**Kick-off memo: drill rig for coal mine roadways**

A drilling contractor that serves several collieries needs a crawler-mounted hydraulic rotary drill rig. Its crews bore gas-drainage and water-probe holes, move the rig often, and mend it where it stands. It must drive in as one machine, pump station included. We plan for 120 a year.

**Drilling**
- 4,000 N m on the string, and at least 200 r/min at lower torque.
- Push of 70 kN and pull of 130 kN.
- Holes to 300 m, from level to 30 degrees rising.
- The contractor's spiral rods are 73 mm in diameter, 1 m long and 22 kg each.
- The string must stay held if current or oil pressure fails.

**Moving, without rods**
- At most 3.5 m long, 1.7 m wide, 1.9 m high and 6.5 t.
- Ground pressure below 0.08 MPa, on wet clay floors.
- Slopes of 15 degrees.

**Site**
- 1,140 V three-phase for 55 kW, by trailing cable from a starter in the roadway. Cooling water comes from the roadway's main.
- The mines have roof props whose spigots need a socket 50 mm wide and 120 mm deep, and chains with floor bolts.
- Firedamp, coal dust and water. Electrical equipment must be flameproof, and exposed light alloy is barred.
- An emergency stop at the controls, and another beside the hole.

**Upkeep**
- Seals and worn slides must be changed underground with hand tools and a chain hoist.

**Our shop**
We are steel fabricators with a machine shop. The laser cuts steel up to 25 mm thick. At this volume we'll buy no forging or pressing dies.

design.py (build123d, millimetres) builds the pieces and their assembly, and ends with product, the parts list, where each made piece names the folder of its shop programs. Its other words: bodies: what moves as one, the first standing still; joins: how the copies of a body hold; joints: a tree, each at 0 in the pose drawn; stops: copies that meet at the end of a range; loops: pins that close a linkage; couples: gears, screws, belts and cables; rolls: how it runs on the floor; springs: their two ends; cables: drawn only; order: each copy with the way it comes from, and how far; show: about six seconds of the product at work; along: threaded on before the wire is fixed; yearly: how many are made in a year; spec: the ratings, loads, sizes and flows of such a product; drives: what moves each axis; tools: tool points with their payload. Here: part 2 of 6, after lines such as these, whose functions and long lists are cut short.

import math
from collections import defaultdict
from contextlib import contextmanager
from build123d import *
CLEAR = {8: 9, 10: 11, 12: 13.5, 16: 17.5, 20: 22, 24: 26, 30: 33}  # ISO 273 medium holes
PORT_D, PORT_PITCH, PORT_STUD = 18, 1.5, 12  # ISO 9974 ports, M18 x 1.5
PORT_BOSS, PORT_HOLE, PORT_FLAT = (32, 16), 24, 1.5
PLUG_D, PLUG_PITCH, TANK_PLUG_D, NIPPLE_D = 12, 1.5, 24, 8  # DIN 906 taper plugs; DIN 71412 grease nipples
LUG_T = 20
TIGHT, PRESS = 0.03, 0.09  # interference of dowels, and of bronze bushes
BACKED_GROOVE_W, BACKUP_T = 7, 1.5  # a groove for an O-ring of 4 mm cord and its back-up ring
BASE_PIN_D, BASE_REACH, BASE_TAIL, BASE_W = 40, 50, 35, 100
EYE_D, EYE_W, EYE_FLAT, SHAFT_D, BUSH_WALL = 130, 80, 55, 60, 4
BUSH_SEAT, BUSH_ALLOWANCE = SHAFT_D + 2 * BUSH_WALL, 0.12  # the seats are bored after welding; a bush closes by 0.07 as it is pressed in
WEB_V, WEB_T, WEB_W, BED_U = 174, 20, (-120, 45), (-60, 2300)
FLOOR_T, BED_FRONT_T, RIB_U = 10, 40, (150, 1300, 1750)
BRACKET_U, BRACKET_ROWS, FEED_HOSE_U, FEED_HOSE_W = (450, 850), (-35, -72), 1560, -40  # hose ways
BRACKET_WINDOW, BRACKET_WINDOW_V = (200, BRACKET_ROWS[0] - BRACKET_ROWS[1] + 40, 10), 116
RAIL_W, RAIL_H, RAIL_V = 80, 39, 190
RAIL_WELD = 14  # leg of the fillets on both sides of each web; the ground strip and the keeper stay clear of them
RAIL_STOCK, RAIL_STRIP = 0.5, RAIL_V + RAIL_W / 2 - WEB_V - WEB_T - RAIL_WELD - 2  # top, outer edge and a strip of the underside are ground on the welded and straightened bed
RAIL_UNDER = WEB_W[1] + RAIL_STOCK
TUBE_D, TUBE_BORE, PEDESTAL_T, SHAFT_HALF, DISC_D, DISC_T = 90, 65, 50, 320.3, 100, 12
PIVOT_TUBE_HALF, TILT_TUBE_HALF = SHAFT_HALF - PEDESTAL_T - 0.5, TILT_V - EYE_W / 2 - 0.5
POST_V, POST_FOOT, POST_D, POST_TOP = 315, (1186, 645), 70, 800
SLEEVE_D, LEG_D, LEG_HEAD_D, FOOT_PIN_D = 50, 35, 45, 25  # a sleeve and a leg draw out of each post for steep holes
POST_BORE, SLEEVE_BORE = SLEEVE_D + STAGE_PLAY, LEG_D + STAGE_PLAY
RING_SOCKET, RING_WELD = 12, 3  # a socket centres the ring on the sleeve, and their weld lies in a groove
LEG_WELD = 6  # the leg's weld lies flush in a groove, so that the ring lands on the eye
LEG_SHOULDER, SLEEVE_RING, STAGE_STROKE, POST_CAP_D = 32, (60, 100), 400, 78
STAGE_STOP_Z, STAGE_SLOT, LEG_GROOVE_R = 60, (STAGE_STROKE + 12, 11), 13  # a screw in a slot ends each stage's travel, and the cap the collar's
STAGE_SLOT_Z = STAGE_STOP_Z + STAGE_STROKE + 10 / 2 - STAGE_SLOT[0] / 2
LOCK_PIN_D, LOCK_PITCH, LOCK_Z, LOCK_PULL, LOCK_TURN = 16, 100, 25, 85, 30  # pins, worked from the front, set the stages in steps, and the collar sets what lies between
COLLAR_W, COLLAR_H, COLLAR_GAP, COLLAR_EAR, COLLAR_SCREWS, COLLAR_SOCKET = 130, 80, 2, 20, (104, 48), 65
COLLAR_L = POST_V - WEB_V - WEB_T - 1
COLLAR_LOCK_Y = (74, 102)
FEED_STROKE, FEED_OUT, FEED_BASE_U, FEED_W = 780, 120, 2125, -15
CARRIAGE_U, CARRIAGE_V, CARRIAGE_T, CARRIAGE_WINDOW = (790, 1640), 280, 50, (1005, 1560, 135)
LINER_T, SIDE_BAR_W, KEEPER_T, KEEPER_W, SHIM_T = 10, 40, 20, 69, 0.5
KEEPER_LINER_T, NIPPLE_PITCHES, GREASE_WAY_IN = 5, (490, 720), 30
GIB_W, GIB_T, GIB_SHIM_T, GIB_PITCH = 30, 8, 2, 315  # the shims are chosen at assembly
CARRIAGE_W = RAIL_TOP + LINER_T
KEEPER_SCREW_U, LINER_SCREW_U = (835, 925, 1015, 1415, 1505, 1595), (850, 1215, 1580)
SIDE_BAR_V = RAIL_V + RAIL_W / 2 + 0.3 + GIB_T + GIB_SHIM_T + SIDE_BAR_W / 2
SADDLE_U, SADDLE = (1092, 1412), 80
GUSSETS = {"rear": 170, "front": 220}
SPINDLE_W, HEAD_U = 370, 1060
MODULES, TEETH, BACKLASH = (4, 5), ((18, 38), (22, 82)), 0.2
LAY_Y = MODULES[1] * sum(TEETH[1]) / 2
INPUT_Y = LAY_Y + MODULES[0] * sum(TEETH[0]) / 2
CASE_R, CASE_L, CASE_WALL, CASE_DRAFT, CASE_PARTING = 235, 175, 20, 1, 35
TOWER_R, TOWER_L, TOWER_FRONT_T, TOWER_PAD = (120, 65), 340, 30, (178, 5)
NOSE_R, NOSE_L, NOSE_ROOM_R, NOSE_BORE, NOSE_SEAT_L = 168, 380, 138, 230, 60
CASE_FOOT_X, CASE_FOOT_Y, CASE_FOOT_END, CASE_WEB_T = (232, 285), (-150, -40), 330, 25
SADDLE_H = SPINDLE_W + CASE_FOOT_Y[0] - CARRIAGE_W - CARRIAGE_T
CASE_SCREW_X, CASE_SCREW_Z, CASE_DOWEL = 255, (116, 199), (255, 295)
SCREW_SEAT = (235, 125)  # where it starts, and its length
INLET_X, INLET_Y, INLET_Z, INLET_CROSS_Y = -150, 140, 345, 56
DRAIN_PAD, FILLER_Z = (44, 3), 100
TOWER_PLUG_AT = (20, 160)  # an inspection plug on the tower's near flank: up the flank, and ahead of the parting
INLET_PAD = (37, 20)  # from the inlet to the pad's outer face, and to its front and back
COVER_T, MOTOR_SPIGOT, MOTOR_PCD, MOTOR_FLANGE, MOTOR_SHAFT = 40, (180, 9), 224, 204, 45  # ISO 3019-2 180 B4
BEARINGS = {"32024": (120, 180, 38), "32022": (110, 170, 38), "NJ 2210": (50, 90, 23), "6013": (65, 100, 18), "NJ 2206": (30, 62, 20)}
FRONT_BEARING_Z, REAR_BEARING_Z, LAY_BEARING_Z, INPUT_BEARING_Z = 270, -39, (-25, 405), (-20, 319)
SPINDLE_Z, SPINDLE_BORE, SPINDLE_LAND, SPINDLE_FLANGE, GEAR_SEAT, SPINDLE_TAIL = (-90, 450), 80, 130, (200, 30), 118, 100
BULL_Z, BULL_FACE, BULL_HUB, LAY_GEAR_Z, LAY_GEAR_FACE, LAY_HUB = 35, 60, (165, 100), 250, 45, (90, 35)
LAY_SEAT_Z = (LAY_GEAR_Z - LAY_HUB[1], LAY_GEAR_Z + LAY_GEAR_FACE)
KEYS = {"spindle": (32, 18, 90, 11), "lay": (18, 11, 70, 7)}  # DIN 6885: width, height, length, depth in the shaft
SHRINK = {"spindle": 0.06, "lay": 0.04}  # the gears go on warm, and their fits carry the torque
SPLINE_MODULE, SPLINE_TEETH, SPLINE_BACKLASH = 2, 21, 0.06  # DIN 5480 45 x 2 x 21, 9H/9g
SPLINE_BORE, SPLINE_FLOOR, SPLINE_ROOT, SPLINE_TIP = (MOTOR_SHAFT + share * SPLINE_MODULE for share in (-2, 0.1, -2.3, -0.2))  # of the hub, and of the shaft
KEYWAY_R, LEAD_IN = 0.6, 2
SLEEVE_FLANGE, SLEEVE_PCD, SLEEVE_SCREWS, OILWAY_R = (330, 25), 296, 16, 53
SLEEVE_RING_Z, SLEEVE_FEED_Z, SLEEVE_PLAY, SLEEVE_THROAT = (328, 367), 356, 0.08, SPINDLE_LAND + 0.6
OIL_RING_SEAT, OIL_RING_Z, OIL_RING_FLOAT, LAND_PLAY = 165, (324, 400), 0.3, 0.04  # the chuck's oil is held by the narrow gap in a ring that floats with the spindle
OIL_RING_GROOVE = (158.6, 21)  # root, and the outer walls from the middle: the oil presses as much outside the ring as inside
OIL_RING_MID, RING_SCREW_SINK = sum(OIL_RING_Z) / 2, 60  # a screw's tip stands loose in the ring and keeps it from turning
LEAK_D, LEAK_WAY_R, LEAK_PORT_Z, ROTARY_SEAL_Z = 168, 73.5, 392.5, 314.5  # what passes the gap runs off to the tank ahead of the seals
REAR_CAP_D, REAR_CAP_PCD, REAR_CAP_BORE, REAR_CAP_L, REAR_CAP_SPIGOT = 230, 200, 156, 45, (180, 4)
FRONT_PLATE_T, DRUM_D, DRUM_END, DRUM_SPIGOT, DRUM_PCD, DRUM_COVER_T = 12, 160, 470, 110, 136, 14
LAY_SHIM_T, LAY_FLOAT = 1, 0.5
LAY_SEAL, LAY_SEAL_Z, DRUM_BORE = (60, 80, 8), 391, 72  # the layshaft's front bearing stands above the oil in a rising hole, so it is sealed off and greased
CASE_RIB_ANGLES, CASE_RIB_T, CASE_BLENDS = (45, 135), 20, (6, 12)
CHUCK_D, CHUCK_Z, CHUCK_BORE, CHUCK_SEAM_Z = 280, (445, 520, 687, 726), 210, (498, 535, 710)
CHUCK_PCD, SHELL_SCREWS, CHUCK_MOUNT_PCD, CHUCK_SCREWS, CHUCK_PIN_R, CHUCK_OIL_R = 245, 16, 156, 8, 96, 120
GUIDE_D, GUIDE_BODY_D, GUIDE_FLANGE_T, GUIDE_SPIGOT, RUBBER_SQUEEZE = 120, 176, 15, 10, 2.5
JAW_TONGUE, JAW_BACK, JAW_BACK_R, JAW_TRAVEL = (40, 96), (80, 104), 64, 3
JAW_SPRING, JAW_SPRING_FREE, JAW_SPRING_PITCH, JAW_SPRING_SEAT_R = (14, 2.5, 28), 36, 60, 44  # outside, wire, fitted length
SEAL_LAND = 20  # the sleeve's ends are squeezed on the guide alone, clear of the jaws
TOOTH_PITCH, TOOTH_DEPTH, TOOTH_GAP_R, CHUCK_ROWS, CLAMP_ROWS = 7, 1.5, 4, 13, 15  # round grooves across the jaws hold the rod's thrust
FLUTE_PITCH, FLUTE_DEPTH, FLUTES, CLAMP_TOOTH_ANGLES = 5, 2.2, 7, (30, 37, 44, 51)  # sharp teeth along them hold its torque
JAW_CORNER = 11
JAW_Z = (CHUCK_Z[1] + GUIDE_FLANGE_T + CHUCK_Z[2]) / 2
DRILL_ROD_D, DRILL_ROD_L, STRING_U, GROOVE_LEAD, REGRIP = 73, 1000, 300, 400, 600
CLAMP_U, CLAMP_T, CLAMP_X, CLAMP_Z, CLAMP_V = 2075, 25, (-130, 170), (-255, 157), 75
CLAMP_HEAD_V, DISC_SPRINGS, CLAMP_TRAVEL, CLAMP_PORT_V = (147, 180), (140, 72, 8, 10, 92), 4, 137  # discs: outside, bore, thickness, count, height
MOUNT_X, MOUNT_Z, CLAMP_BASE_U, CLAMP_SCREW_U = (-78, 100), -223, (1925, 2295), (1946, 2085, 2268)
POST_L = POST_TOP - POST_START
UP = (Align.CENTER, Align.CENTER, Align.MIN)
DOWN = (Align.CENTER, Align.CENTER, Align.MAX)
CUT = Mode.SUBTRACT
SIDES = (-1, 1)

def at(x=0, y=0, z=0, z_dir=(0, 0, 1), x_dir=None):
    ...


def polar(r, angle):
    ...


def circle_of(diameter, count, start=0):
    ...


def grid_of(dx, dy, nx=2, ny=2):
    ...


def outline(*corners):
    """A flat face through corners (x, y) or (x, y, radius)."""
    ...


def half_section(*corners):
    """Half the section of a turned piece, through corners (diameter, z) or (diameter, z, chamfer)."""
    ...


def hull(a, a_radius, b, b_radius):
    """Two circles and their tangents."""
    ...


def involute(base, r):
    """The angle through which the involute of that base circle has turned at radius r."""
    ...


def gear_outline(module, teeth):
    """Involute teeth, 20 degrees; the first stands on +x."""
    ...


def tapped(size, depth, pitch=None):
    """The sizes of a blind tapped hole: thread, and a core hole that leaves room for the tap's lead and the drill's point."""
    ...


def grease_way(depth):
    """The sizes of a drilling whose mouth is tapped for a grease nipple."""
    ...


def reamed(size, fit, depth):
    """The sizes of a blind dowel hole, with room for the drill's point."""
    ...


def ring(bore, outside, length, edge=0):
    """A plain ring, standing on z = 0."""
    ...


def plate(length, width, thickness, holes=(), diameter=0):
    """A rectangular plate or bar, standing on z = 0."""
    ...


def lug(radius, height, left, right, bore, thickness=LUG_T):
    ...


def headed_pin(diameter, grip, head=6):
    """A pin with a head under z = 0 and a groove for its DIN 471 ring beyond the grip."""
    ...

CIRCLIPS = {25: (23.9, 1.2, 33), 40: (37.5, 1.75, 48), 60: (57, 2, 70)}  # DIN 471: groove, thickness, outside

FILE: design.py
def make_bed_rib():
    low, high = WEB_W[0] + FLOOR_T, WEB_W[1] - RAIL_WELD - 2
    with BuildPart() as part:
        with BuildSketch():
            add(outline((-WEB_V, low), (WEB_V, low), (WEB_V, high), (WEB_V - 25, high), (WEB_V - 40, -80, 15), (40 - WEB_V, -80, 15), (25 - WEB_V, high), (-WEB_V, high)))
        extrude(amount=FLOOR_T)
    return part.part


def make_hose_bracket():
    low, high = BRACKET_ROWS[1] - 36, BRACKET_ROWS[0] + 36
    with BuildPart() as part:
        with BuildSketch():
            add(outline((0, low), (236, low, 25), (236, high, 25), (0, high)))
            with Locations((BRACKET_WINDOW_V, (low + high) / 2)):
                RectangleRounded(*BRACKET_WINDOW, mode=CUT)
        extrude(amount=FLOOR_T)
    return part.part


def make_bed_front():
    return plate(2 * WEB_V, WEB_W[1] - WEB_W[0], BED_FRONT_T)


def make_feed_lug():
    return lug(42, BED_U[1] - BED_FRONT_T - FEED_BASE_U, 55, 55, BASE_PIN_D)


RAIL_U = (80, BED_U[1])


def rail(side):
    """Its outer edge lies toward side."""
    length = RAIL_U[1] - RAIL_U[0]
    with BuildPart() as part:
        with Locations((0, side * RAIL_STOCK / 2)):
            Box(length, RAIL_W - RAIL_STOCK, RAIL_H + RAIL_STOCK, align=UP)
        with Locations((0, side * RAIL_W / 2)):
            Box(length, 2 * RAIL_STRIP, RAIL_STOCK, align=UP, mode=CUT)
        with Locations(*[(u - sum(RAIL_U) / 2, 0) for u in CLAMP_SCREW_U]):
            Hole(16 / 2)  # M16
    return part.part


def make_near_rail():
    return rail(-1)


def make_far_rail():
    return rail(1)


TUBE_NIPPLE = at(TUBE_D / 2, 0, 0, (1, 0, 0))


def bushed_tube(half_length):
    """A tube with a seat for a bush in each end; the room between them is filled with grease."""
    half = [(TUBE_BORE, half_length - EYE_W), (BUSH_SEAT, half_length - EYE_W), (BUSH_SEAT, half_length, 1), (TUBE_D, half_length, 1)]
    with BuildPart() as part:
        revolve(half_section(*half, *[(d, -z, *c) for d, z, *c in reversed(half)]))
        with Locations(TUBE_NIPPLE):
            Hole(NIPPLE_D / 2, TUBE_D / 2)
    return part.part


def make_pivot_tube():
    return bushed_tube(PIVOT_TUBE_HALF)


def make_tilt_tube():
    return bushed_tube(TILT_TUBE_HALF)


def make_shaft():
    with BuildPart() as part:
        revolve(half_section((0, -SHAFT_HALF), (SHAFT_D - 0.1, -SHAFT_HALF, 2), (SHAFT_D - 0.1, SHAFT_HALF, 2), (0, SHAFT_HALF)))
        with Locations(*[at(0, 0, side * SHAFT_HALF, (0, 0, side)) for side in SIDES]):
            CounterBoreHole(**tapped(12, 28))
    return part.part


def make_end_disc():
    with BuildPart() as part:
        revolve(half_section((CLEAR[12], 0), (DISC_D, 0), (DISC_D, DISC_T, 2), (27, DISC_T), (CLEAR[12], DISC_T - 6.75)))  # ISO 10642 M12
    return part.part


def make_collar_beam():
    half = POST_V - COLLAR_L + COLLAR_SOCKET
    with BuildPart() as part:
        revolve(half_section((0, -half), (SHAFT_D - 0.2, -half, 2), (SHAFT_D - 0.2, half, 2), (0, half)))
    return part.part


def make_collar():
    """The post runs along z, the cross beam along +y."""
    with BuildPart() as part:
        with BuildSketch():
            add(outline((-COLLAR_W / 2, COLLAR_GAP), (COLLAR_W / 2, COLLAR_GAP), (COLLAR_W / 2, 42, 5), (50, 55, 12), (50, COLLAR_L, 5), (-50, COLLAR_L, 5), (-50, 55, 12), (-COLLAR_W / 2, 42, 5)))
            Circle(POST_D / 2, mode=CUT)
        extrude(amount=COLLAR_H / 2, both=True)
        with Locations(at(0, COLLAR_L, 0, (0, 1, 0))):
            Hole(SHAFT_D / 2, COLLAR_SOCKET)
        with Locations(*[at(x, COLLAR_GAP, z, (0, -1, 0)) for x, z in grid_of(*COLLAR_SCREWS)]):
            CounterBoreHole(**tapped(12, 22))
        with Locations(*[at(50, y, 0, (1, 0, 0)) for y in COLLAR_LOCK_Y]):
            Hole(12 / 2, 30)
    return part.part


def make_collar_cap():
    with BuildPart() as part:
        with BuildSketch() as section:
            with Locations((0, -COLLAR_GAP - COLLAR_EAR / 2)):
                Rectangle(COLLAR_W, COLLAR_EAR)
            Circle(POST_D / 2 + 9)
            split(bisect_by=Plane.XZ.offset(COLLAR_GAP))
            Circle(POST_D / 2, mode=CUT)
            fillet([v for v in section.vertices() if abs(v.Y + COLLAR_GAP + COLLAR_EAR) < 0.01 and abs(v.X) < COLLAR_W / 2], 11)
        extrude(amount=COLLAR_H / 2, both=True)
        with Locations(*[at(x, 0, z, (0, -1, 0)) for x, z in grid_of(*COLLAR_SCREWS)]):
            Hole(CLEAR[12] / 2)
    return part.part


def lock_holes(first, stroke=0):
    """Where lock pins cross a strut."""
    return [at(0, 0, first + z, (0, 1, 0)) for z in range(0, stroke + 1, LOCK_PITCH)]


def stop_screw(diameter):
    """Where the stop screw enters a stage of that diameter."""
    return at(-diameter / 2, 0, STAGE_STOP_Z, (-1, 0, 0))


def stop_slot():
    """The sketch of the slot in which the tip of that screw runs."""
    with BuildSketch(Plane((-LEG_GROOVE_R, 0, STAGE_SLOT_Z), (0, 0, 1), (-1, 0, 0))) as slot:
        SlotOverall(*STAGE_SLOT)
    return slot.sketch


def make_post():
    with BuildPart() as part:
        revolve(half_section((POST_BORE, 0, 1.5), (POST_D, 0, 4), (POST_D, POST_L), (POST_BORE, POST_L)))
        with Locations(*lock_holes(LOCK_Z)):
            Hole(LOCK_PIN_D / 2, POST_D)
        with Locations(stop_screw(POST_D)):
            Hole(10 / 2, POST_D / 2)  # M10
    return part.part


def make_post_cap():
    with BuildPart() as part:
        revolve(half_section((0, -8), (POST_BORE - 0.4, -8, 1), (POST_BORE - 0.4, 0), (POST_CAP_D, 0), (POST_CAP_D, 8, 1.5), (0, 8)))
    return part.part


def make_post_sleeve():
    with BuildPart() as part:
        revolve(half_section((SLEEVE_BORE, -RING_SOCKET, 1), (SLEEVE_D, -RING_SOCKET, 1), (SLEEVE_D, POST_L - 10, 2), (SLEEVE_BORE, POST_L - 10)))
        with Locations(*lock_holes(LOCK_Z, STAGE_STROKE)):
            Hole(LOCK_PIN_D / 2, SLEEVE_D)
        extrude(stop_slot(), SLEEVE_D / 2, mode=CUT)
    return part.part


def make_sleeve_ring():
    (diameter, height), socket = SLEEVE_RING, SLEEVE_D + 0.3
    with BuildPart() as part:
        revolve(half_section((SLEEVE_BORE, 0), (diameter, 0, 5), (diameter, height), (socket, height, RING_WELD), (socket, height - RING_SOCKET), (SLEEVE_BORE, height - RING_SOCKET)))
        with Locations(*lock_holes(LOCK_Z)):
            Hole(LOCK_PIN_D / 2, diameter)
        with Locations(stop_screw(diameter)):
            Hole(10 / 2, diameter / 2)  # M10
    return part.part


def make_post_leg():
    length = SLEEVE_RING[1] + POST_L - 12
    with BuildPart() as part:
        revolve(half_section((0, 0), (LEG_D, 0, LEG_WELD), (LEG_D, length, 2), (0, length)))
        with Locations(*lock_holes(LOCK_Z, length - 2 * LOCK_Z)):
            Hole(LOCK_PIN_D / 2, LEG_D)
        extrude(stop_slot(), LEG_D / 2, mode=CUT)
    return part.part


def make_leg_eye():
    with BuildPart() as part:
        revolve(half_section((0, -24), (LEG_HEAD_D, -24, 6), (LEG_HEAD_D, LEG_SHOULDER), (0, LEG_SHOULDER)))
        with Locations(at(z_dir=(0, 1, 0))):
            Hole(FOOT_PIN_D / 2)
    return part.part


def make_foot_pin():
    return headed_pin(FOOT_PIN_D, LEG_HEAD_D + 1 + 2 * LUG_T)


CARRIAGE_L, CARRIAGE_MID = CARRIAGE_U[1] - CARRIAGE_U[0], sum(CARRIAGE_U) / 2
KEEPER_HOLES = [(u - CARRIAGE_MID, 0) for u in KEEPER_SCREW_U]
GIB_HOLES = grid_of(GIB_PITCH, 0, 3, 1)
GREASE_HOLES = [hole for pitch in NIPPLE_PITCHES for hole in grid_of(pitch, 0, 2, 1)]
KEEPER_GREASE = [(x, RAIL_V + RAIL_W / 2 - 9 - SIDE_BAR_V) for x, _ in GREASE_HOLES[:2]]
LINER_GREASE = grid_of(CARRIAGE_L - 2 * GREASE_WAY_IN, 0, 2, 1)
BAR_NIPPLES = [at(x, SIDE_BAR_W / 2, RAIL_H / 2, (0, 1, 0)) for x, _ in GREASE_HOLES]
KEEPER_NIPPLES = [at(x, y, 0, (0, 0, -1)) for x, y in KEEPER_GREASE]
PLATE_NIPPLES = [at(end * CARRIAGE_L / 2, side * RAIL_V, CARRIAGE_T / 2, (end, 0, 0)) for end in SIDES for side in SIDES]


def make_carriage_plate():
    rear, front, half = CARRIAGE_WINDOW
    with BuildPart() as part:
        with BuildSketch():
            Rectangle(CARRIAGE_L, 2 * CARRIAGE_V)
            with Locations(((rear + front) / 2 - CARRIAGE_MID, 0)):
                RectangleRounded(front - rear, 2 * half, 40, mode=CUT)
        extrude(amount=CARRIAGE_T)
        with Locations(*[at(u - CARRIAGE_MID, side * RAIL_V, 0, (0, 0, -1)) for u in LINER_SCREW_U for side in SIDES]):
            CounterBoreHole(**tapped(8, 16))
        with Locations(*PLATE_NIPPLES):
            CounterBoreHole(**grease_way(GREASE_WAY_IN + 8))
        with Locations(*[(x, side * RAIL_V) for x, _ in LINER_GREASE for side in SIDES]):
            Hole(5 / 2, CARRIAGE_T / 2)
    return part.part


def make_side_bar():
    """The rail lies toward -y."""
    with BuildPart() as part:
        add(plate(CARRIAGE_L, SIDE_BAR_W, CARRIAGE_W - RAIL_UNDER, KEEPER_HOLES, 16))  # M16
        with Locations(*[at(x, -SIDE_BAR_W / 2, RAIL_H / 2, (0, -1, 0)) for x, _ in GIB_HOLES]):
            CounterBoreHole(**tapped(8, 16))
        with Locations(*BAR_NIPPLES):
            CounterBoreHole(**grease_way(SIDE_BAR_W))
    return part.part


def make_gib():
    with BuildPart() as part:
        Box(CARRIAGE_L, GIB_W, GIB_T, align=DOWN)
        with Locations(*GIB_HOLES):
            CounterSinkHole(CLEAR[8] / 2, 19 / 2, counter_sink_angle=90)  # ISO 10642 M8, sunk 0.5 more
        with BuildSketch():
            with Locations(*GREASE_HOLES):
                SlotOverall(60, 10)  # grease pockets
        extrude(amount=-GIB_T, mode=CUT)
    return part.part


def make_gib_shim():
    return plate(CARRIAGE_L, GIB_W, GIB_SHIM_T, GIB_HOLES + GREASE_HOLES, CLEAR[8])


def keeper_strip(thickness):
    with BuildPart() as part:
        with Locations((0, (SIDE_BAR_W - KEEPER_W) / 2)):
            Box(CARRIAGE_L, KEEPER_W, thickness, align=UP)
        with Locations(*KEEPER_HOLES):
            Hole(CLEAR[16] / 2)
    return part.part


def make_keeper():
    with BuildPart() as part:
        add(keeper_strip(KEEPER_T))
        with Locations(*KEEPER_NIPPLES):
            CounterBoreHole(**grease_way(KEEPER_T))
    return part.part


def make_keeper_liner():
    with BuildPart() as part:
        add(keeper_strip(KEEPER_LINER_T))
        with BuildSketch():
            with Locations(*KEEPER_GREASE):
                SlotOverall(60, 8)  # grease pockets
        extrude(amount=KEEPER_LINER_T, mode=CUT)
    return part.part


def make_shim():
    return plate(CARRIAGE_L, SIDE_BAR_W, SHIM_T, KEEPER_HOLES, CLEAR[16])


def make_liner():
    with BuildPart() as part:
        Box(CARRIAGE_L, RAIL_W - 6, LINER_T, align=DOWN)
        with Locations(*[(u - CARRIAGE_MID, 0) for u in LINER_SCREW_U]):
            CounterSinkHole(CLEAR[8] / 2, 20 / 2, counter_sink_angle=90)  # ISO 10642 M8, sunk 1 mm more
        with BuildSketch():
            with Locations(*LINER_GREASE):
                SlotOverall(48, 12, rotation=90)  # grease pockets
        extrude(amount=-LINER_T, mode=CUT)
    return part.part


def saddle(side):
    """x runs along the bed from the gear case's joint face. Both saddles are faced, drilled and reamed on the welded carriage."""
    with BuildPart() as part:
        with Locations((sum(SADDLE_U) / 2 - HEAD_U, 0)):
            Box(SADDLE_U[1] - SADDLE_U[0], SADDLE, SADDLE_H, align=DOWN)
        with Locations(*[(z, side * (CASE_SCREW_X - CARRIAGE_V + SADDLE / 2)) for z in CASE_SCREW_Z]):
            CounterBoreHole(**tapped(24, 50))
        with Locations((CASE_DOWEL[1], side * (CASE_DOWEL[0] - CARRIAGE_V + SADDLE / 2))):
            Hole(**reamed(20, -TIGHT, 30))
    return part.part


def make_near_saddle():
    return saddle(-1)


def make_far_saddle():
    return saddle(1)


def gusset(length):
    with BuildPart() as part:
        extrude(outline((0, 0), (length, 0), (length, 12), (12, SADDLE_H), (0, SADDLE_H)), LUG_T)
    return part.part


def make_rear_gusset():
    return gusset(GUSSETS["rear"])


def make_front_gusset():
    return gusset(GUSSETS["front"])


def make_carriage_lug():
    return lug(58, CARRIAGE_W - FEED_W, 72, 72, SHAFT_D)


# ---------------------------------------------------------------- rotary head

RING_HOLES = [polar(CASE_R - CASE_WALL / 2, a) for a in (-78, -54, -30, -6, 18, 40, 58, 122, 140, 162, 186, 210, 234, 258)]
TOWER_HOLES = [(side * x, y) for side in SIDES for x, y in ((TOWER_R[0] - CASE_WALL / 2, LAY_Y), (96, 314))]  # sunk under the motor's flange
COVER_DOWEL_ANGLES = (6, 198)
COVER_DOWELS = [polar(CASE_R - CASE_WALL / 2, a) for a in COVER_DOWEL_ANGLES]
DOWEL_SLOT, MOTOR_SEAT = (13, 10.1, 21), MOTOR_SPIGOT[0] + 0.1  # the second dowel stands in a slot that points to the first
FRONT_PLATE_HOLES = [(0, INPUT_Y + 45), *[(side * x, y) for side in SIDES for x, y in ((32, INPUT_Y + 32), (50, INPUT_Y - 3), (68, INPUT_Y - 42), (96, LAY_Y), (90, LAY_Y - 45))]]
DRUM_HOLES = [(x, LAY_Y + y) for x, y in circle_of(DRUM_PCD, 8, 22.5)]
MOTOR_HOLES = [(x, INPUT_Y + y) for x, y in circle_of(MOTOR_PCD, 4, 45)]
SLEEVE_HOLES = circle_of(SLEEVE_PCD, SLEEVE_SCREWS, 180 / SLEEVE_SCREWS)
FOOT_ROOT, PLUG_X = 150, INLET_X - INLET_PAD[0]
CASE_PLUGS = [at(0, -CASE_R - DRAIN_PAD[1], CASE_PARTING, (0, -1, 0)), at(TOWER_R[0], LAY_Y, FILLER_Z, (1, 0, 0))]  # drain and oil level
CASE_BREATHER = at(0, INPUT_Y + TOWER_R[1], FILLER_Z, (0, 1, 0))
SLOPE = math.tan(math.radians(CASE_DRAFT))
TOWER_LEAN = math.degrees(math.asin((TOWER_R[0] - TOWER_R[1]) / (INPUT_Y - LAY_Y)))
TOWER_PLUG = Pos(0, LAY_Y, CASE_PARTING) * Rot(0, 0, -TOWER_LEAN) * Pos(-TOWER_R[0], TOWER_PLUG_AT[0]) * Rot(0, CASE_DRAFT, 0) * at(0, 0, TOWER_PLUG_AT[1], (-1, 0, 0))
SEATS = {name: outside - 0.01 for name, (_, outside, _) in BEARINGS.items()}  # K7
JOURNALS = {name: bore + (0.02 if bore > 100 else 0.01) for name, (bore, _, _) in BEARINGS.items()}  # m5 on the spindle, else k5


def tower_outline(inset=0):
    return hull((0, LAY_Y), TOWER_R[0] - inset, (0, INPUT_Y), TOWER_R[1] - inset)


def case_web_outline():
    """The wall that ties both feet to the nose."""
    outer, (low, high) = CASE_FOOT_X[1] - 10, CASE_FOOT_Y
    return outline((-outer, low + 14), (outer, low + 14), (outer, high - 4), (110, 115), (-110, 115), (-outer, high - 4))


def case_body(stock=0):
    """The casting's outside, drafted both ways from the parting; stock is left on the faces that are machined."""
    (inner, outer), (low, high) = CASE_FOOT_X, CASE_FOOT_Y
    rear, front = -stock, CASE_FOOT_END
    less = lambda z: abs(z - CASE_PARTING) * SLOPE
    sole = lambda z: low - stock + less(z) * stock / 8
    with BuildPart() as part:
        for side in SIDES:
            loft([Pos(0, 0, z) * outline(*[(side * x, y) for x, y in ((FOOT_ROOT, low + 6 + less(z)), (inner, low + 6 + less(z)), (inner, sole(z)), (outer - less(z), sole(z)), (outer - less(z), high + 4 - less(z)),
                                                                      (FOOT_ROOT, high + 4 - less(z)))]) for z in (CASE_PARTING, front)])
            angle = outline(*[(side * x, *rest) for x, *rest in ((0, low - 10), (inner, low - 10), (inner, high - CASE_WALL - 4, 10), (0, high - CASE_WALL - 4))])
            extrude(Pos(0, 0, CASE_L) * angle, front - CASE_WEB_T - CASE_L, mode=CUT)  # in front of the bull gear the foot is an angle
        revolve(Plane.XZ * outline((0, rear), (CASE_R - less(rear), rear), (CASE_R, CASE_PARTING), (CASE_R - less(CASE_L), CASE_L, CASE_BLENDS[0]), (NOSE_R, CASE_L, CASE_BLENDS[1]),
                                   (NOSE_R - (NOSE_L + stock - CASE_L) * SLOPE, NOSE_L + stock), (0, NOSE_L + stock)))
        loft([Pos(0, 0, z) * tower_outline(less(z)) for z in (rear, CASE_PARTING, TOWER_L - TOWER_PAD[1])], ruled=True)
        with BuildSketch(Plane.XY.offset(TOWER_L - TOWER_PAD[1])):
            add(tower_outline(less(TOWER_L) + 1))
            Circle(TOWER_PAD[0], mode=CUT)
        extrude(amount=TOWER_PAD[1] + stock, taper=CASE_DRAFT)
        extrude(Pos(0, 0, front - CASE_WEB_T) * case_web_outline(), CASE_WEB_T, taper=3)
        loft([Pos(0, 0, INLET_Z + e * INLET_PAD[1]) * outline((PLUG_X + d, INLET_CROSS_Y - 20 + d), (-60, INLET_CROSS_Y - 20 + d), (-60, INLET_Y + 3 - d), (PLUG_X + d, INLET_Y + 3 - d, 5))
              for e, d in ((-1, 0), (1, 0.8))])  # pad of the chuck's oil inlet
        rib = outline((NOSE_R - 15, CASE_L - 10), (CASE_R - 10, CASE_L - 10), (CASE_R - 10, CASE_L + 4), (NOSE_R - 15, front - CASE_WEB_T))
        for angle in CASE_RIB_ANGLES:
            extrude(Rot(0, 0, angle) * (Plane.XZ * rib), CASE_RIB_T / 2, both=True)
        width, proud = DRAIN_PAD
        pad = lambda z: outline(*[(side * (width / 2 - less(z)), y) for side, y in ((-1, -CASE_R + 10), (1, -CASE_R + 10), (1, -CASE_R - proud - stock * (1 - less(z) / 4)), (-1, -CASE_R - proud - stock * (1 - less(z) / 4)))])
        loft([Pos(0, 0, z) * pad(z) for z in (CASE_PARTING - width / 2, CASE_PARTING, CASE_PARTING + width / 2)], ruled=True)
        with BuildSketch(*[Plane((side * (outer - 8), (low + high) / 2 - 10, 175), (0, 0, 1), (side, 0, 0)) for side in SIDES]):
            RectangleRounded(190, 56, 10)
        extrude(amount=10, mode=CUT)
    return part.part


def case_room():
    """What the core leaves free."""
    with BuildPart() as part:
        revolve(half_section((0, -10), (2 * (CASE_R - CASE_WALL), -10), (2 * (CASE_R - CASE_WALL), CASE_L - CASE_WALL, 8), (2 * NOSE_ROOM_R, CASE_L - CASE_WALL, 8),
                             (2 * NOSE_ROOM_R, NOSE_L - NOSE_SEAT_L, 10), (0, NOSE_L - NOSE_SEAT_L)))
        extrude(Pos(0, 0, -10) * tower_outline(CASE_WALL), TOWER_L - TOWER_FRONT_T + 10)
        with BuildSketch(Plane.XY.offset(CASE_PARTING + CASE_WALL)):
            with Locations((0, sum(CASE_FOOT_Y) / 2 + 2)):
                RectangleRounded(2 * CASE_FOOT_X[0], 58, 10)  # the feet are hollow
        extrude(amount=CASE_L - CASE_PARTING - 2 * CASE_WALL)
    return part.part


def make_gear_case():
    low, high = CASE_FOOT_Y
    with BuildPart() as part:
        add(case_body())
        add(case_room(), mode=CUT)
        with Locations((0, 0, NOSE_L)):
            CounterSinkHole(NOSE_BORE / 2, NOSE_BORE / 2 + LEAD_IN, NOSE_SEAT_L + 5, 90)
            with Locations(*SLEEVE_HOLES):
                CounterBoreHole(**tapped(12, 28))
        for y, bore in ((LAY_Y, DRUM_SPIGOT), (INPUT_Y, SEATS["NJ 2206"])):
            with Locations((0, y, TOWER_L)):
                Hole(bore / 2, TOWER_FRONT_T + 5)
        with Locations(*[(x, y, TOWER_L) for x, y in DRUM_HOLES + FRONT_PLATE_HOLES]):
            CounterBoreHole(**tapped(10, 20))
        with Locations(*[at(x, y, 0, (0, 0, -1)) for x, y in RING_HOLES + TOWER_HOLES]):
            CounterBoreHole(**tapped(10, 24))
        with Locations(*COVER_DOWELS):
            Hole(**reamed(10, -TIGHT, 20))
        with BuildSketch(*[Plane((side * SCREW_SEAT[0], high + 10, sum(CASE_SCREW_Z) / 2), (0, 0, 1), (side, 0, 0)) for side in SIDES]):
            SlotOverall(SCREW_SEAT[1] + 20, 20)  # milled seats of the screws' heads
        extrude(amount=CASE_FOOT_X[1] - SCREW_SEAT[0], mode=CUT)
        with Locations(*[at(side * CASE_SCREW_X, high, z, (0, 1, 0)) for side in SIDES for z in CASE_SCREW_Z]):
            Hole(CLEAR[24] / 2, high - low + 1)
        with BuildSketch(Plane.XY.offset(INLET_Z)):
            with Locations((PLUG_X, INLET_Y + 10)):
                SlotOverall(2 * (INLET_PAD[0] + 18) + 20, 20)  # milled seat of the inlet's filter
        extrude(amount=INLET_PAD[1] + 1, both=True, mode=CUT)
        with Locations(*[at(side * CASE_DOWEL[0], low, CASE_DOWEL[1], (0, -1, 0)) for side in SIDES]):
            Hole(**reamed(20, TIGHT, 22))
        with Locations(at(INLET_X, INLET_Y, INLET_Z, (0, 1, 0))):
            CounterBoreHole(10 / 2, PORT_D / 2, 16, INLET_Y - INLET_CROSS_Y + 12)
        with Locations(*CASE_PLUGS, CASE_BREATHER):
            Hole(PLUG_D / 2, CASE_WALL + 8)  # M12 x 1.5
        with Locations(TOWER_PLUG):
            Hole(PORT_D / 2, CASE_WALL + 8)  # M18 x 1.5
        with Locations(at(PLUG_X, INLET_CROSS_Y, INLET_Z, (-1, 0, 0))):
            CounterBoreHole((PLUG_D - PLUG_PITCH) / 2, PLUG_D / 2, 18, 95)  # oilway to the sleeve, plugged
    return part.part


def make_case_cover():
    """z = 0 on the joint face."""
    with BuildPart() as part:
        with BuildSketch(Plane.XY.offset(-COVER_T)):
            Circle(CASE_R)
            add(tower_outline())
            with Locations((0, INPUT_Y)):
                RectangleRounded(MOTOR_FLANGE + 6, MOTOR_FLANGE + 6, 22)
        extrude(amount=COVER_T)
        Hole(SEATS["32022"] / 2)
        with Locations((0, LAY_Y)):
            Hole(SEATS["NJ 2210"] / 2, -LAY_BEARING_Z[0])
            Hole(78 / 2, 2 - LAY_BEARING_Z[0])
        with Locations((0, INPUT_Y)):
            CounterBoreHole(90 / 2, SEATS["6013"] / 2, -INPUT_BEARING_Z[0])
        with Locations((0, INPUT_Y, -COVER_T)):
            Hole(MOTOR_SEAT / 2, MOTOR_SPIGOT[1])
        with Locations((0, 0, -COVER_T)):
            Hole(REAR_CAP_SPIGOT[0] / 2, REAR_CAP_SPIGOT[1] + 0.5)
        with Locations(*RING_HOLES):
            Hole(CLEAR[10] / 2)
        with Locations(*[at(x, y, -COVER_T, (0, 0, -1)) for x, y in TOWER_HOLES]):
            CounterBoreHole(CLEAR[10] / 2, 17 / 2, 11)
        with Locations(COVER_DOWELS[0]):
            Hole((10 + TIGHT) / 2)
        with BuildSketch():
            with Locations(COVER_DOWELS[1]):
                SlotOverall(*DOWEL_SLOT[:2], rotation=sum(COVER_DOWEL_ANGLES) / 2 - 90)
        extrude(amount=-DOWEL_SLOT[2], mode=CUT)
        for size, depth, holes in ((16, 26, MOTOR_HOLES), (12, 26, circle_of(REAR_CAP_PCD, 8))):
            with Locations(*[at(x, y, -COVER_T, (0, 0, -1)) for x, y in holes]):
                CounterBoreHole(**tapped(size, depth))
    return part.part


def make_front_plate():
    with BuildPart() as part:
        with BuildSketch():
            add(tower_outline(5))
            Circle(NOSE_R + 4, mode=CUT)
        extrude(amount=FRONT_PLATE_T)
        with Locations((0, LAY_Y)):
            Hole(DRUM_SPIGOT / 2 + 0.5)
        with Locations(*DRUM_HOLES, *FRONT_PLATE_HOLES):
            Hole(CLEAR[10] / 2)
    return part.part


def make_bearing_drum():
    seat, face, spigot = SEATS["NJ 2210"], TOWER_L + FRONT_PLATE_T, TOWER_L - 20
    with BuildPart() as part:
        revolve(half_section((DRUM_BORE, spigot), (DRUM_SPIGOT - 0.12, spigot, 1), (DRUM_SPIGOT - 0.12, face), (DRUM_D, face, 1), (DRUM_D, DRUM_END, 1), (seat, DRUM_END, 1), (seat, LAY_BEARING_Z[1]),
                             (LAY_SEAL[1], LAY_BEARING_Z[1], 1), (LAY_SEAL[1], LAY_SEAL_Z), (DRUM_BORE, LAY_SEAL_Z)))
        with Locations(*circle_of(DRUM_PCD, 8, 22.5)):
            Hole(CLEAR[10] / 2, 2 * DRUM_END)
    return part.part


DRUM_BOSS_Z = DRUM_COVER_T + 14


def make_drum_cover():
    """z = 0 on the drum; its spigot stops the bearing's outer ring."""
    seat, end = BEARINGS["NJ 2210"][1] - 0.2, LAY_BEARING_Z[1] + BEARINGS["NJ 2210"][2] + LAY_SHIM_T + LAY_FLOAT - DRUM_END
    with BuildPart() as part:
        revolve(half_section((0, end + 12), (78, end + 12), (78, end), (seat, end, 1), (seat, 0), (DRUM_D, 0), (DRUM_D, DRUM_COVER_T, 2), (70, DRUM_COVER_T), (64, DRUM_COVER_T + 6), (32, DRUM_COVER_T + 6),
                             (32, DRUM_BOSS_Z, 2), (0, DRUM_BOSS_Z)))
        with Locations((0, 0, DRUM_BOSS_Z)):
            CounterBoreHole(**grease_way(DRUM_BOSS_Z - end))
        with Locations(*circle_of(DRUM_PCD, 8, 22.5)):
            Hole(CLEAR[10] / 2)
    return part.part

def keyseat(key, diameter, z):
    """The sketch of a DIN 6885 keyseat on the +x side of a shaft."""
    width, _, length, depth = KEYS[key]
    with BuildSketch(Plane((diameter / 2 - depth, 0, z), (0, 0, 1), (1, 0, 0))) as seat:
        SlotOverall(length, width)
    return seat.sketch


def keyway(key, bore):
    """The sketch of the keyway in a hub, on its +x side."""
    width, height, _, depth = KEYS[key]
    reach = bore / 2 + height - depth + KEYWAY_R
    return outline((0, -width / 2), (reach, -width / 2, KEYWAY_R), (reach, width / 2, KEYWAY_R), (0, width / 2))


def spline_outline(outside, backlash=0):
    """The section of the motor's shaft, or of its socket: involute flanks of 30 degrees."""
    pitch_r, alpha, step = SPLINE_MODULE * SPLINE_TEETH / 2, math.radians(30), 360 / SPLINE_TEETH
    shift = MOTOR_SHAFT / 2 - pitch_r - 0.55 * SPLINE_MODULE
    base, thickness = pitch_r * math.cos(alpha), math.pi * SPLINE_MODULE / 2 + 2 * shift * math.tan(alpha) - backlash
    half = lambda r: math.degrees(thickness / 2 / pitch_r + involute(base, pitch_r) - involute(base, r))
    root, tip, edges = SPLINE_ROOT / 2, outside / 2, []
    for k in range(SPLINE_TEETH):
        middle = (k + 0.5) * step
        edges += [Edge.make_three_point_arc(*(polar(r, middle + side * half(r)) for r in (root, (root + tip) / 2, tip))) for side in SIDES]
        edges.append(Edge.make_three_point_arc(*(polar(tip, middle + s * half(tip)) for s in (-1, 0, 1))))
        edges.append(Edge.make_three_point_arc(*(polar(root, middle + angle) for angle in (half(root), step / 2, step - half(root)))))
    return Face(Wire(edges))


SOCKET_Z, SOCKET_DEPTH = INPUT_BEARING_Z[0] - 2, 64
INPUT_PINION_Z, LAY_PINION_Z = (LAY_GEAR_Z - 3, LAY_GEAR_Z + LAY_GEAR_FACE + 3), (BULL_Z - 3, BULL_Z + BULL_FACE + 3)


def make_input_shaft():
    rear, front = BEARINGS["6013"], BEARINGS["NJ 2206"]
    big, small = JOURNALS["6013"], JOURNALS["NJ 2206"]
    shoulder, end = INPUT_BEARING_Z[0] + rear[2], INPUT_BEARING_Z[1] + front[2] - 2
    with BuildPart() as part:
        revolve(half_section((0, SOCKET_Z + SOCKET_DEPTH), (SPLINE_BORE, SOCKET_Z + SOCKET_DEPTH), (SPLINE_BORE, SOCKET_Z, 1), (big, SOCKET_Z, 1), (big, shoulder), (72, shoulder), (72, 60, 3), (50, 60),
                             (50, INPUT_PINION_Z[1]), (38, INPUT_PINION_Z[1]), (38, INPUT_BEARING_Z[1]), (small, INPUT_BEARING_Z[1]), (small, end, 1), (0, end)))
        extrude(Pos(0, 0, INPUT_PINION_Z[0]) * gear_outline(MODULES[0], TEETH[0][0]), INPUT_PINION_Z[1] - INPUT_PINION_Z[0], dir=(0, 0, 1))
        extrude(Pos(0, 0, SOCKET_Z) * spline_outline(SPLINE_FLOOR), SOCKET_DEPTH - 4, dir=(0, 0, 1), mode=CUT)
    return part.part


LAY_LAND = LAY_SEAL[0] - 0.1


def make_layshaft():
    journal, width, seat = JOURNALS["NJ 2210"], BEARINGS["NJ 2210"][2], SHAFT_D + SHRINK["lay"]
    (rear, front), (shoulder, clip) = LAY_BEARING_Z, LAY_SEAT_Z
    groove, clip_t, _ = CIRCLIPS[SHAFT_D]
    with BuildPart() as part:
        revolve(half_section((0, rear), (journal, rear, 1), (journal, rear + width), (60, rear + width), (60, LAY_PINION_Z[1]), (70, LAY_PINION_Z[1]), (70, shoulder), (seat, shoulder),
                             (seat, clip, 0.5), (groove, clip), (groove, clip + clip_t + 0.15), (LAY_LAND, clip + clip_t + 0.15), (LAY_LAND, front, 1.5), (journal, front),
                             (journal, front + width, 1), (0, front + width)))
        extrude(Pos(0, 0, LAY_PINION_Z[0]) * gear_outline(MODULES[1], TEETH[1][0]), LAY_PINION_Z[1] - LAY_PINION_Z[0], dir=(0, 0, 1))
        extrude(keyseat("lay", SHAFT_D, sum(LAY_SEAT_Z) / 2), 15, mode=CUT)
    return part.part


def make_lay_gear():
    hub, length = LAY_HUB
    with BuildPart() as part:
        extrude(gear_outline(MODULES[0], TEETH[0][1]), LAY_GEAR_FACE, dir=(0, 0, 1))
        Cylinder(hub / 2, length, align=DOWN)
        revolve(half_section((0, -length), (SHAFT_D + 2, -length), (SHAFT_D, 1 - length), (SHAFT_D, LAY_GEAR_FACE - 1), (SHAFT_D + 2, LAY_GEAR_FACE), (0, LAY_GEAR_FACE)), mode=CUT)
        extrude(keyway("lay", SHAFT_D), LAY_GEAR_FACE, both=True, mode=CUT)
    return part.part


def make_bull_gear():
    hub, length = BULL_HUB
    with BuildPart() as part:
        extrude(gear_outline(MODULES[1], TEETH[1][1]), BULL_FACE, dir=(0, 0, 1))
        Cylinder(hub / 2, length, align=UP)
        revolve(half_section((0, 0), (GEAR_SEAT + 2, 0), (GEAR_SEAT, 1), (GEAR_SEAT, length - 1), (GEAR_SEAT + 2, length), (0, length)), mode=CUT)
        extrude(keyway("spindle", GEAR_SEAT), length, mode=CUT)
        with Locations(*circle_of(275, 8, 22.5)):
            Hole(50 / 2)
    return part.part


LOCK_NUT = (110, 145, 19)  # KM 22, M110 x 2
TAB_WASHER, TAB_SLOT = (133, 1.75), (14, 50.2)  # MB 22: outside, thickness; width and floor of the slot for its inner tab
LOCK_NUT_Z = REAR_BEARING_Z - TAB_WASHER[1] - LOCK_NUT[2]
NUT_THREAD_Z = (math.floor(LOCK_NUT_Z) - 3, REAR_BEARING_Z - 2)
SUPPORT_RING = (85, 30)
OIL_ANGLE = 180 / CHUCK_SCREWS


def make_spindle():
    (rear, front), (flange, flange_t) = SPINDLE_Z, SPINDLE_FLANGE
    big, small, seat, land = JOURNALS["32024"], JOURNALS["32022"], GEAR_SEAT + SHRINK["spindle"], SPINDLE_LAND - LAND_PLAY
    (nut, relief), shoulder = NUT_THREAD_Z, FRONT_BEARING_Z + BEARINGS["32024"][2]
    with BuildPart() as part:
        revolve(half_section((SUPPORT_RING[0], rear, 1), (SPINDLE_TAIL - 0.1, rear, 2), (SPINDLE_TAIL - 0.1, nut), (LOCK_NUT[0], nut, 1.5), (LOCK_NUT[0], relief), (107, relief), (107, REAR_BEARING_Z + 3),
                             (small, REAR_BEARING_Z + 3), (small, BULL_Z + 2), (seat, BULL_Z + 2, 1), (seat, FRONT_BEARING_Z - 3), (big, FRONT_BEARING_Z - 2),
                             (big, shoulder), (land, shoulder, 1), (land, front - flange_t), (flange - 0.15, front - flange_t, 1), (flange - 0.15, front, 1),
                             (SPINDLE_BORE, front), (SPINDLE_BORE, rear + SUPPORT_RING[1]), (SUPPORT_RING[0], rear + SUPPORT_RING[1])))
        extrude(keyseat("spindle", GEAR_SEAT, BULL_Z + BULL_HUB[1] / 2 + 2), 20, mode=CUT)
        with BuildSketch(Plane((TAB_SLOT[1], 0, nut), (0, 0, 1), (1, 0, 0))):
            SlotCenterToCenter(2 * (REAR_BEARING_Z - nut), TAB_SLOT[0])
        extrude(amount=10, mode=CUT)
        with Locations(*[(x, y, front) for x, y in circle_of(CHUCK_MOUNT_PCD, CHUCK_SCREWS)]):
            Hole(16 / 2, flange_t + 1)
        with Locations(Rot(0, 0, OIL_ANGLE) * Pos(OILWAY_R, 0, front)):
            CounterBoreHole(11 / 2, 19 / 2, 2.3, front - OIL_RING_MID + 8)  # oilway to the chuck, with the seat of its O-ring
        with Locations(Rot(0, 0, OIL_ANGLE) * at(SPINDLE_LAND / 2, 0, OIL_RING_MID, (1, 0, 0))):
            Hole(8 / 2, SPINDLE_LAND / 2 - OILWAY_R)
    return part.part


def make_support_ring():
    return ring(DRILL_ROD_D + 1, SUPPORT_RING[0] + PRESS, SUPPORT_RING[1], 1)


def make_bearing_shim():
    """Its thickness is chosen at assembly to leave the spindle 0.05 to 0.1 of end float."""
    return ring(REAR_CAP_BORE, BEARINGS["32022"][1] - 0.5, COVER_T + REAR_BEARING_Z)


def make_lay_shim():
    """Its thickness is chosen at assembly to leave the layshaft its end float."""
    return ring(78, BEARINGS["NJ 2210"][1] - 0.5, LAY_SHIM_T)


def make_front_spacer():
    return ring(120, 140, FRONT_BEARING_Z - BULL_Z - BULL_HUB[1], 1)


def make_rear_spacer():
    return ring(110.5, 130, BULL_Z - REAR_BEARING_Z - BEARINGS["32022"][2], 1)


ROTARY_SEAL, FRONT_LIP_SEAL, REAR_LIP_SEAL = (130, 142, 6), (130, 170, 12), (100, 130, 12)  # bore, outside, width
SLEEVE_END = NOSE_L + SLEEVE_FLANGE[1] + 10
LEAK_PORT = at(SLEEVE_FLANGE[0] / 2 - PORT_FLAT, 0, LEAK_PORT_Z, (1, 0, 0))
RING_SCREW_HOLE = at(0, -SLEEVE_FLANGE[0] / 2, LEAK_PORT_Z, (0, -1, 0))


def groove_corners(diameter, bottom, start, end):
    return [(diameter, start), (bottom, start), (bottom, end), (diameter, end)]


def make_oil_sleeve():
    """Carries the front bearing, and leads the chuck's oil to the floating ring."""
    body, throat, seat, shoulder = NOSE_BORE - SLEEVE_PLAY, SLEEVE_THROAT, SEATS["32024"], FRONT_BEARING_Z + BEARINGS["32024"][2]
    lip_seat, room, floor = SLEEVE_END - FRONT_LIP_SEAL[2], OIL_RING_SEAT, OIL_RING_Z[0] - 0.5
    rear_groove, front_groove = (groove_corners(body, 222, z - 3.25, z + 3.25) for z in SLEEVE_RING_Z)
    with BuildPart() as part:
        revolve(half_section((seat, FRONT_BEARING_Z, 1), (body, FRONT_BEARING_Z, 2), *rear_groove, *groove_corners(body, 220, INLET_Z - 6, SLEEVE_FEED_Z + 4.5), *front_groove,
                             (body, NOSE_L), (SLEEVE_FLANGE[0], NOSE_L), (SLEEVE_FLANGE[0], SLEEVE_END - 10, 2), (250, SLEEVE_END - 10), (240, SLEEVE_END),
                             (FRONT_LIP_SEAL[1], SLEEVE_END, 1), (FRONT_LIP_SEAL[1], lip_seat), (LEAK_D, lip_seat), (LEAK_D, LEAK_PORT_Z - 4.5), (room, LEAK_PORT_Z - 7.5),
                             (room, OIL_RING_MID + 7.5), (room + 4, OIL_RING_MID + 4.5), (room + 4, SLEEVE_FEED_Z - 4.5), (room, SLEEVE_FEED_Z - 7.5),  # the ring's O-rings pass no hole's edge
                             (room, floor), (throat, floor), *groove_corners(throat, ROTARY_SEAL[1], ROTARY_SEAL_Z + ROTARY_SEAL[2], ROTARY_SEAL_Z), (throat, shoulder + 4), (166, shoulder + 4), (166, shoulder), (seat, shoulder)))
        with Locations(*[(x, y, NOSE_L) for x, y in SLEEVE_HOLES]):
            Hole(CLEAR[12] / 2, 40)
        with Locations(at(-NOSE_BORE / 2, 0, SLEEVE_FEED_Z, (-1, 0, 0))):
            Hole(7.5 / 2, (NOSE_BORE - room) / 2)
        split(bisect_by=Plane(LEAK_PORT), keep=Keep.BOTTOM)  # sealing face of the leak-oil port
        with Locations(LEAK_PORT):
            CounterBoreHole(8 / 2, PORT_D / 2, 15, (SLEEVE_FLANGE[0] - room) / 2)
        with Locations(RING_SCREW_HOLE):
            CounterBoreHole(8 / 2, 15 / 2, RING_SCREW_SINK, (SLEEVE_FLANGE[0] - room) / 2)  # M8
    return part.part


def make_oil_ring():
    """It rides on the spindle's oil film, and only its O-rings touch the sleeve."""
    (rear, front), (root, wall), outside, middle = OIL_RING_Z, OIL_RING_GROOVE, OIL_RING_SEAT - OIL_RING_FLOAT, OIL_RING_MID
    with BuildPart() as part:
        revolve(half_section((SPINDLE_LAND, rear + 1.5, 0.5), (156, rear + 1.5), (156, rear), (outside, rear, 1), *groove_corners(outside, root, middle - wall, middle - wall + BACKED_GROOVE_W),
                             *groove_corners(outside, root, middle + wall - BACKED_GROOVE_W, middle + wall), (outside, front, 1), (SPINDLE_LAND, front, 1), *groove_corners(SPINDLE_LAND, 135, middle + 5, middle - 5)))
        with Locations(*[at(side * outside / 2, 0, middle, (side, 0, 0)) for side in SIDES]):
            Hole(8 / 2, (outside - SPINDLE_LAND) / 2)
        with Locations(*[(x, y, front) for x, y in circle_of(2 * LEAK_WAY_R, 2, 60)]):
            Hole(6 / 2, front - rear)  # for the oil that leaks to the rear
        with Locations(at(0, -outside / 2, LEAK_PORT_Z, (0, -1, 0))):
            Hole(CLEAR[8] / 2, 12)
    return part.part


def make_rear_cap():
    """z = 0 on the cover, pointing to the rear; its spigot centres the seal on the spindle."""
    (spigot, reach), clear = REAR_CAP_SPIGOT, BEARINGS["32022"][1] + 1
    with BuildPart() as part:
        revolve(half_section((REAR_CAP_BORE, 0), (clear, 0), (clear, -reach), (spigot - 0.08, -reach, 0.5), (spigot - 0.08, 0),
                             (REAR_CAP_D, 0), (REAR_CAP_D, 18, 2), (176, 18), (170, REAR_CAP_L), (REAR_LIP_SEAL[1], REAR_CAP_L, 1), (REAR_LIP_SEAL[1], REAR_CAP_L - REAR_LIP_SEAL[2]),
                             (SPINDLE_TAIL + 4, REAR_CAP_L - REAR_LIP_SEAL[2]), (SPINDLE_TAIL + 4, 27), (REAR_CAP_BORE, 27)))
        with Locations(*circle_of(REAR_CAP_PCD, 8)):
            Hole(CLEAR[12] / 2)
    return part.part


# ---------------------------------------------------------------- chuck

CHUCK_OIL_Z = CHUCK_Z[0] + 32
SHELL_HOLES = circle_of(CHUCK_PCD, SHELL_SCREWS, 180 / SHELL_SCREWS)


def seam(diameter, z):
    """The corners of a narrow groove round a turned piece."""
    return [(diameter, z), (diameter - 3, z), (diameter - 3, z + 3), (diameter, z + 3)]


def make_chuck_back():
    rear, front = CHUCK_Z[:2]
    oil = Rot(0, 0, OIL_ANGLE)
    with BuildPart() as part:
        revolve(half_section((SPINDLE_BORE, SPINDLE_Z[1]), (SPINDLE_FLANGE[0], SPINDLE_Z[1]), (SPINDLE_FLANGE[0], rear, 1), (245, rear), (245, rear + 12), (CHUCK_D - 4, rear + 24),
                             *seam(CHUCK_D - 4, CHUCK_SEAM_Z[0]), (CHUCK_D - 4, front, 1), (SPINDLE_BORE, front)))
        with Locations((0, 0, front)):
            with Locations(*circle_of(CHUCK_MOUNT_PCD, CHUCK_SCREWS)):
                CounterBoreHole(CLEAR[16] / 2, 26 / 2, 25, 80)
            with Locations(*SHELL_HOLES):
                CounterBoreHole(**tapped(16, 30))
            with Locations(*circle_of(2 * CHUCK_PIN_R, 4, 3 * OIL_ANGLE)):
                Hole(**reamed(12, -TIGHT, 25))
        with Locations(oil * Pos(CHUCK_OIL_R, 0, front)):
            CounterBoreHole(8 / 2, 19 / 2, 2.3, front - CHUCK_OIL_Z - 5)  # oilways
        with Locations(oil * Pos(OILWAY_R, 0, SPINDLE_Z[1])):
            Hole(8 / 2, CHUCK_OIL_Z + 5 - SPINDLE_Z[1])
        with Locations(oil * at(CHUCK_D / 2 - 2, 0, CHUCK_OIL_Z + 5, (1, 0, 0))):
            CounterBoreHole((PLUG_D - PLUG_PITCH) / 2, PLUG_D / 2, 13, CHUCK_D / 2 - OILWAY_R + 5)
    return part.part


def make_chuck_shell():
    rear, front = CHUCK_Z[1:3]
    port, low, high = rear + 60, rear + GUIDE_FLANGE_T + SEAL_LAND, front - SEAL_LAND
    with BuildPart() as part:
        revolve(half_section((CHUCK_BORE, rear, 3), (CHUCK_D, rear, 1.5), *seam(CHUCK_D, CHUCK_SEAM_Z[1]), (CHUCK_D, front, 1.5), (CHUCK_BORE, front, 2), (CHUCK_BORE, high), (CHUCK_BORE + 8, high), (CHUCK_BORE + 8, low), (CHUCK_BORE, low)))
        with Locations(*[(x, y, rear) for x, y in SHELL_HOLES]):
            Hole(CLEAR[16] / 2, front - rear + 1)
        with Locations(Rot(0, 0, OIL_ANGLE) * Pos(CHUCK_OIL_R, 0, rear)):
            Hole(8 / 2, port - rear)  # oilways
        with Locations(Rot(0, 0, OIL_ANGLE) * at(CHUCK_D / 2, 0, port, (1, 0, 0))):
            CounterBoreHole((PLUG_D - PLUG_PITCH) / 2, PLUG_D / 2, 13, 36)
    return part.part


def make_chuck_front():
    rear, front = CHUCK_Z[2:]
    with BuildPart() as part:
        revolve(half_section((GUIDE_D, rear, 1), (CHUCK_D + 4, rear, 1.5), *seam(CHUCK_D + 4, CHUCK_SEAM_Z[2]), (CHUCK_D + 4, front, 3),
                             (SPINDLE_BORE, front, 5), (SPINDLE_BORE, rear + GUIDE_SPIGOT + 0.5), (GUIDE_D, rear + GUIDE_SPIGOT + 0.5)))
        with Locations(*[(x, y, front) for x, y in SHELL_HOLES]):
            CounterBoreHole(CLEAR[16] / 2, 26 / 2, 20, 50)
    return part.part


def make_jaw_guide():
    """Its body backs the rubber sleeve between the jaws."""
    rear, front = CHUCK_Z[1:3]
    flange, end = rear + GUIDE_FLANGE_T, front + GUIDE_SPIGOT
    windows = [Plane(Rot(0, 0, 90 * k) * at(GUIDE_D / 2, 0, JAW_Z, (1, 0, 0))) for k in range(4)]
    with BuildPart() as part:
        revolve(half_section((SPINDLE_BORE, rear), (CHUCK_BORE - 0.1, rear, 1), (CHUCK_BORE - 0.1, flange), (GUIDE_BODY_D, flange), (GUIDE_BODY_D, front - 0.1, 1),
                             (GUIDE_D - 0.1, front - 0.1), (GUIDE_D - 0.1, end, 1), (SPINDLE_BORE, end)))
        with BuildSketch(*windows):
            RectangleRounded(*JAW_BACK, JAW_CORNER)
        extrude(amount=GUIDE_D / 4, mode=CUT)
        with BuildSketch(*windows):
            RectangleRounded(*JAW_TONGUE, JAW_CORNER)
        extrude(amount=-GUIDE_D / 4, mode=CUT)
        with Locations(*windows):
            with GridLocations(JAW_SPRING_PITCH, 0, 2, 1):
                Hole(JAW_SPRING[0] / 2 + 0.5, GUIDE_D / 2 - JAW_SPRING_SEAT_R)
        with Locations(*[(x, y, rear) for x, y in circle_of(2 * CHUCK_PIN_R, 4, 3 * OIL_ANGLE)]):
            Hole((12 + TIGHT) / 2, GUIDE_FLANGE_T + 1)
    return part.part


FLUTE_ROOTS = [(x, math.sqrt((DRILL_ROD_D / 2) ** 2 - x ** 2) + FLUTE_DEPTH) for x, _ in grid_of(FLUTE_PITCH, 0, FLUTES, 1)]
TOOTH_PATH_R = DRILL_ROD_D / 2 + TOOTH_DEPTH - TOOTH_GAP_R


def make_chuck_jaw():
    """z points out from the rod's axis, which runs along y; when it is open, its back is flush with the guide."""
    inner = JAW_BACK_R
    with BuildPart() as part:
        with BuildSketch(Plane.XY.offset(inner)):
            RectangleRounded(JAW_BACK[0] - 0.6, JAW_BACK[1] - 0.6, JAW_CORNER)
        extrude(amount=GUIDE_BODY_D / 2 - inner)
        with Locations((0, 0, -JAW_TRAVEL)):
            Cylinder(GUIDE_BODY_D / 2, JAW_BACK[1], rotation=(90, 0, 0), mode=Mode.INTERSECT)
        with BuildSketch(Plane.XY.offset(inner)):
            RectangleRounded(JAW_TONGUE[0] - 0.3, JAW_TONGUE[1] - 0.3, JAW_CORNER)
        extrude(amount=32 - inner)
        Cylinder(DRILL_ROD_D / 2, JAW_BACK[1], rotation=(90, 0, 0), mode=CUT)
        with BuildSketch(Plane.XZ):
            with Locations(*FLUTE_ROOTS):
                add(outline((0, 0), (-8, -8), (8, -8)))
        extrude(amount=JAW_BACK[1] / 2, both=True, mode=CUT)
        with GridLocations(0, TOOTH_PITCH, 1, CHUCK_ROWS):
            Torus(TOOTH_PATH_R, TOOTH_GAP_R, rotation=(90, 0, 0), mode=CUT)
        with Locations((0, 0, inner)):
            with GridLocations(JAW_SPRING_PITCH, 0, 2, 1):
                Hole(JAW_SPRING[0] / 2 + 0.5, JAW_SPRING_SEAT_R + JAW_SPRING[2] - inner)
    return part.part


def make_jaw_spring():
    outside, wire, length = JAW_SPRING
    return ring(outside - 2 * wire, outside, length)


def make_rubber_sleeve():
    """Drawn free; the shell squeezes its ends on to the guide."""
    return ring(GUIDE_BODY_D, CHUCK_BORE + 2 * RUBBER_SQUEEZE, CHUCK_Z[2] - CHUCK_Z[1] - GUIDE_FLANGE_T)


# ---------------------------------------------------------------- clamp

CLAMP_TOP_T, CLAMP_BASE_T, CLAMP_WALL_R = 15, 20, 15
CLAMP_OUT_V = CLAMP_V + CLAMP_T
CLAMP_SPIGOT_V, CLAMP_FLOOR_V = CLAMP_OUT_V - 20, CLAMP_OUT_V + 26
CLAMP_PISTON_SEAL, RAM_SEAL, RAM_WIPER = (145, 160, 14), (90, 102, 10), (90, 100, 7)  # bore, outside, width
CLAMP_PISTON_GUIDE, RAM_GUIDE, GUIDED_PLAY, RAM_PLAY = (157, 160, 9.7), (90, 93, 20), 0.6, 0.08  # each piston runs on two guide rings, clear of the barrel
RAM_SEAL_V, RAM_GUIDE_V, CLAMP_PISTON_SEAL_V, CLAMP_PISTON_GUIDE_V = 90, 103, 150, 167
RAM_STROKE = 2 * CLAMP_TRAVEL  # with no rod between the jaws, each piston runs on to the barrel's floor
RAM_STOP_V = CLAMP_FLOOR_V + RAM_STROKE
CLAMP_WALL_BORE, ROD_GUIDE_BORE, ROD_GUIDE_L = 90, DRILL_ROD_D + 2, 40  # a bush in the front wall keeps the turning rod off the open jaws
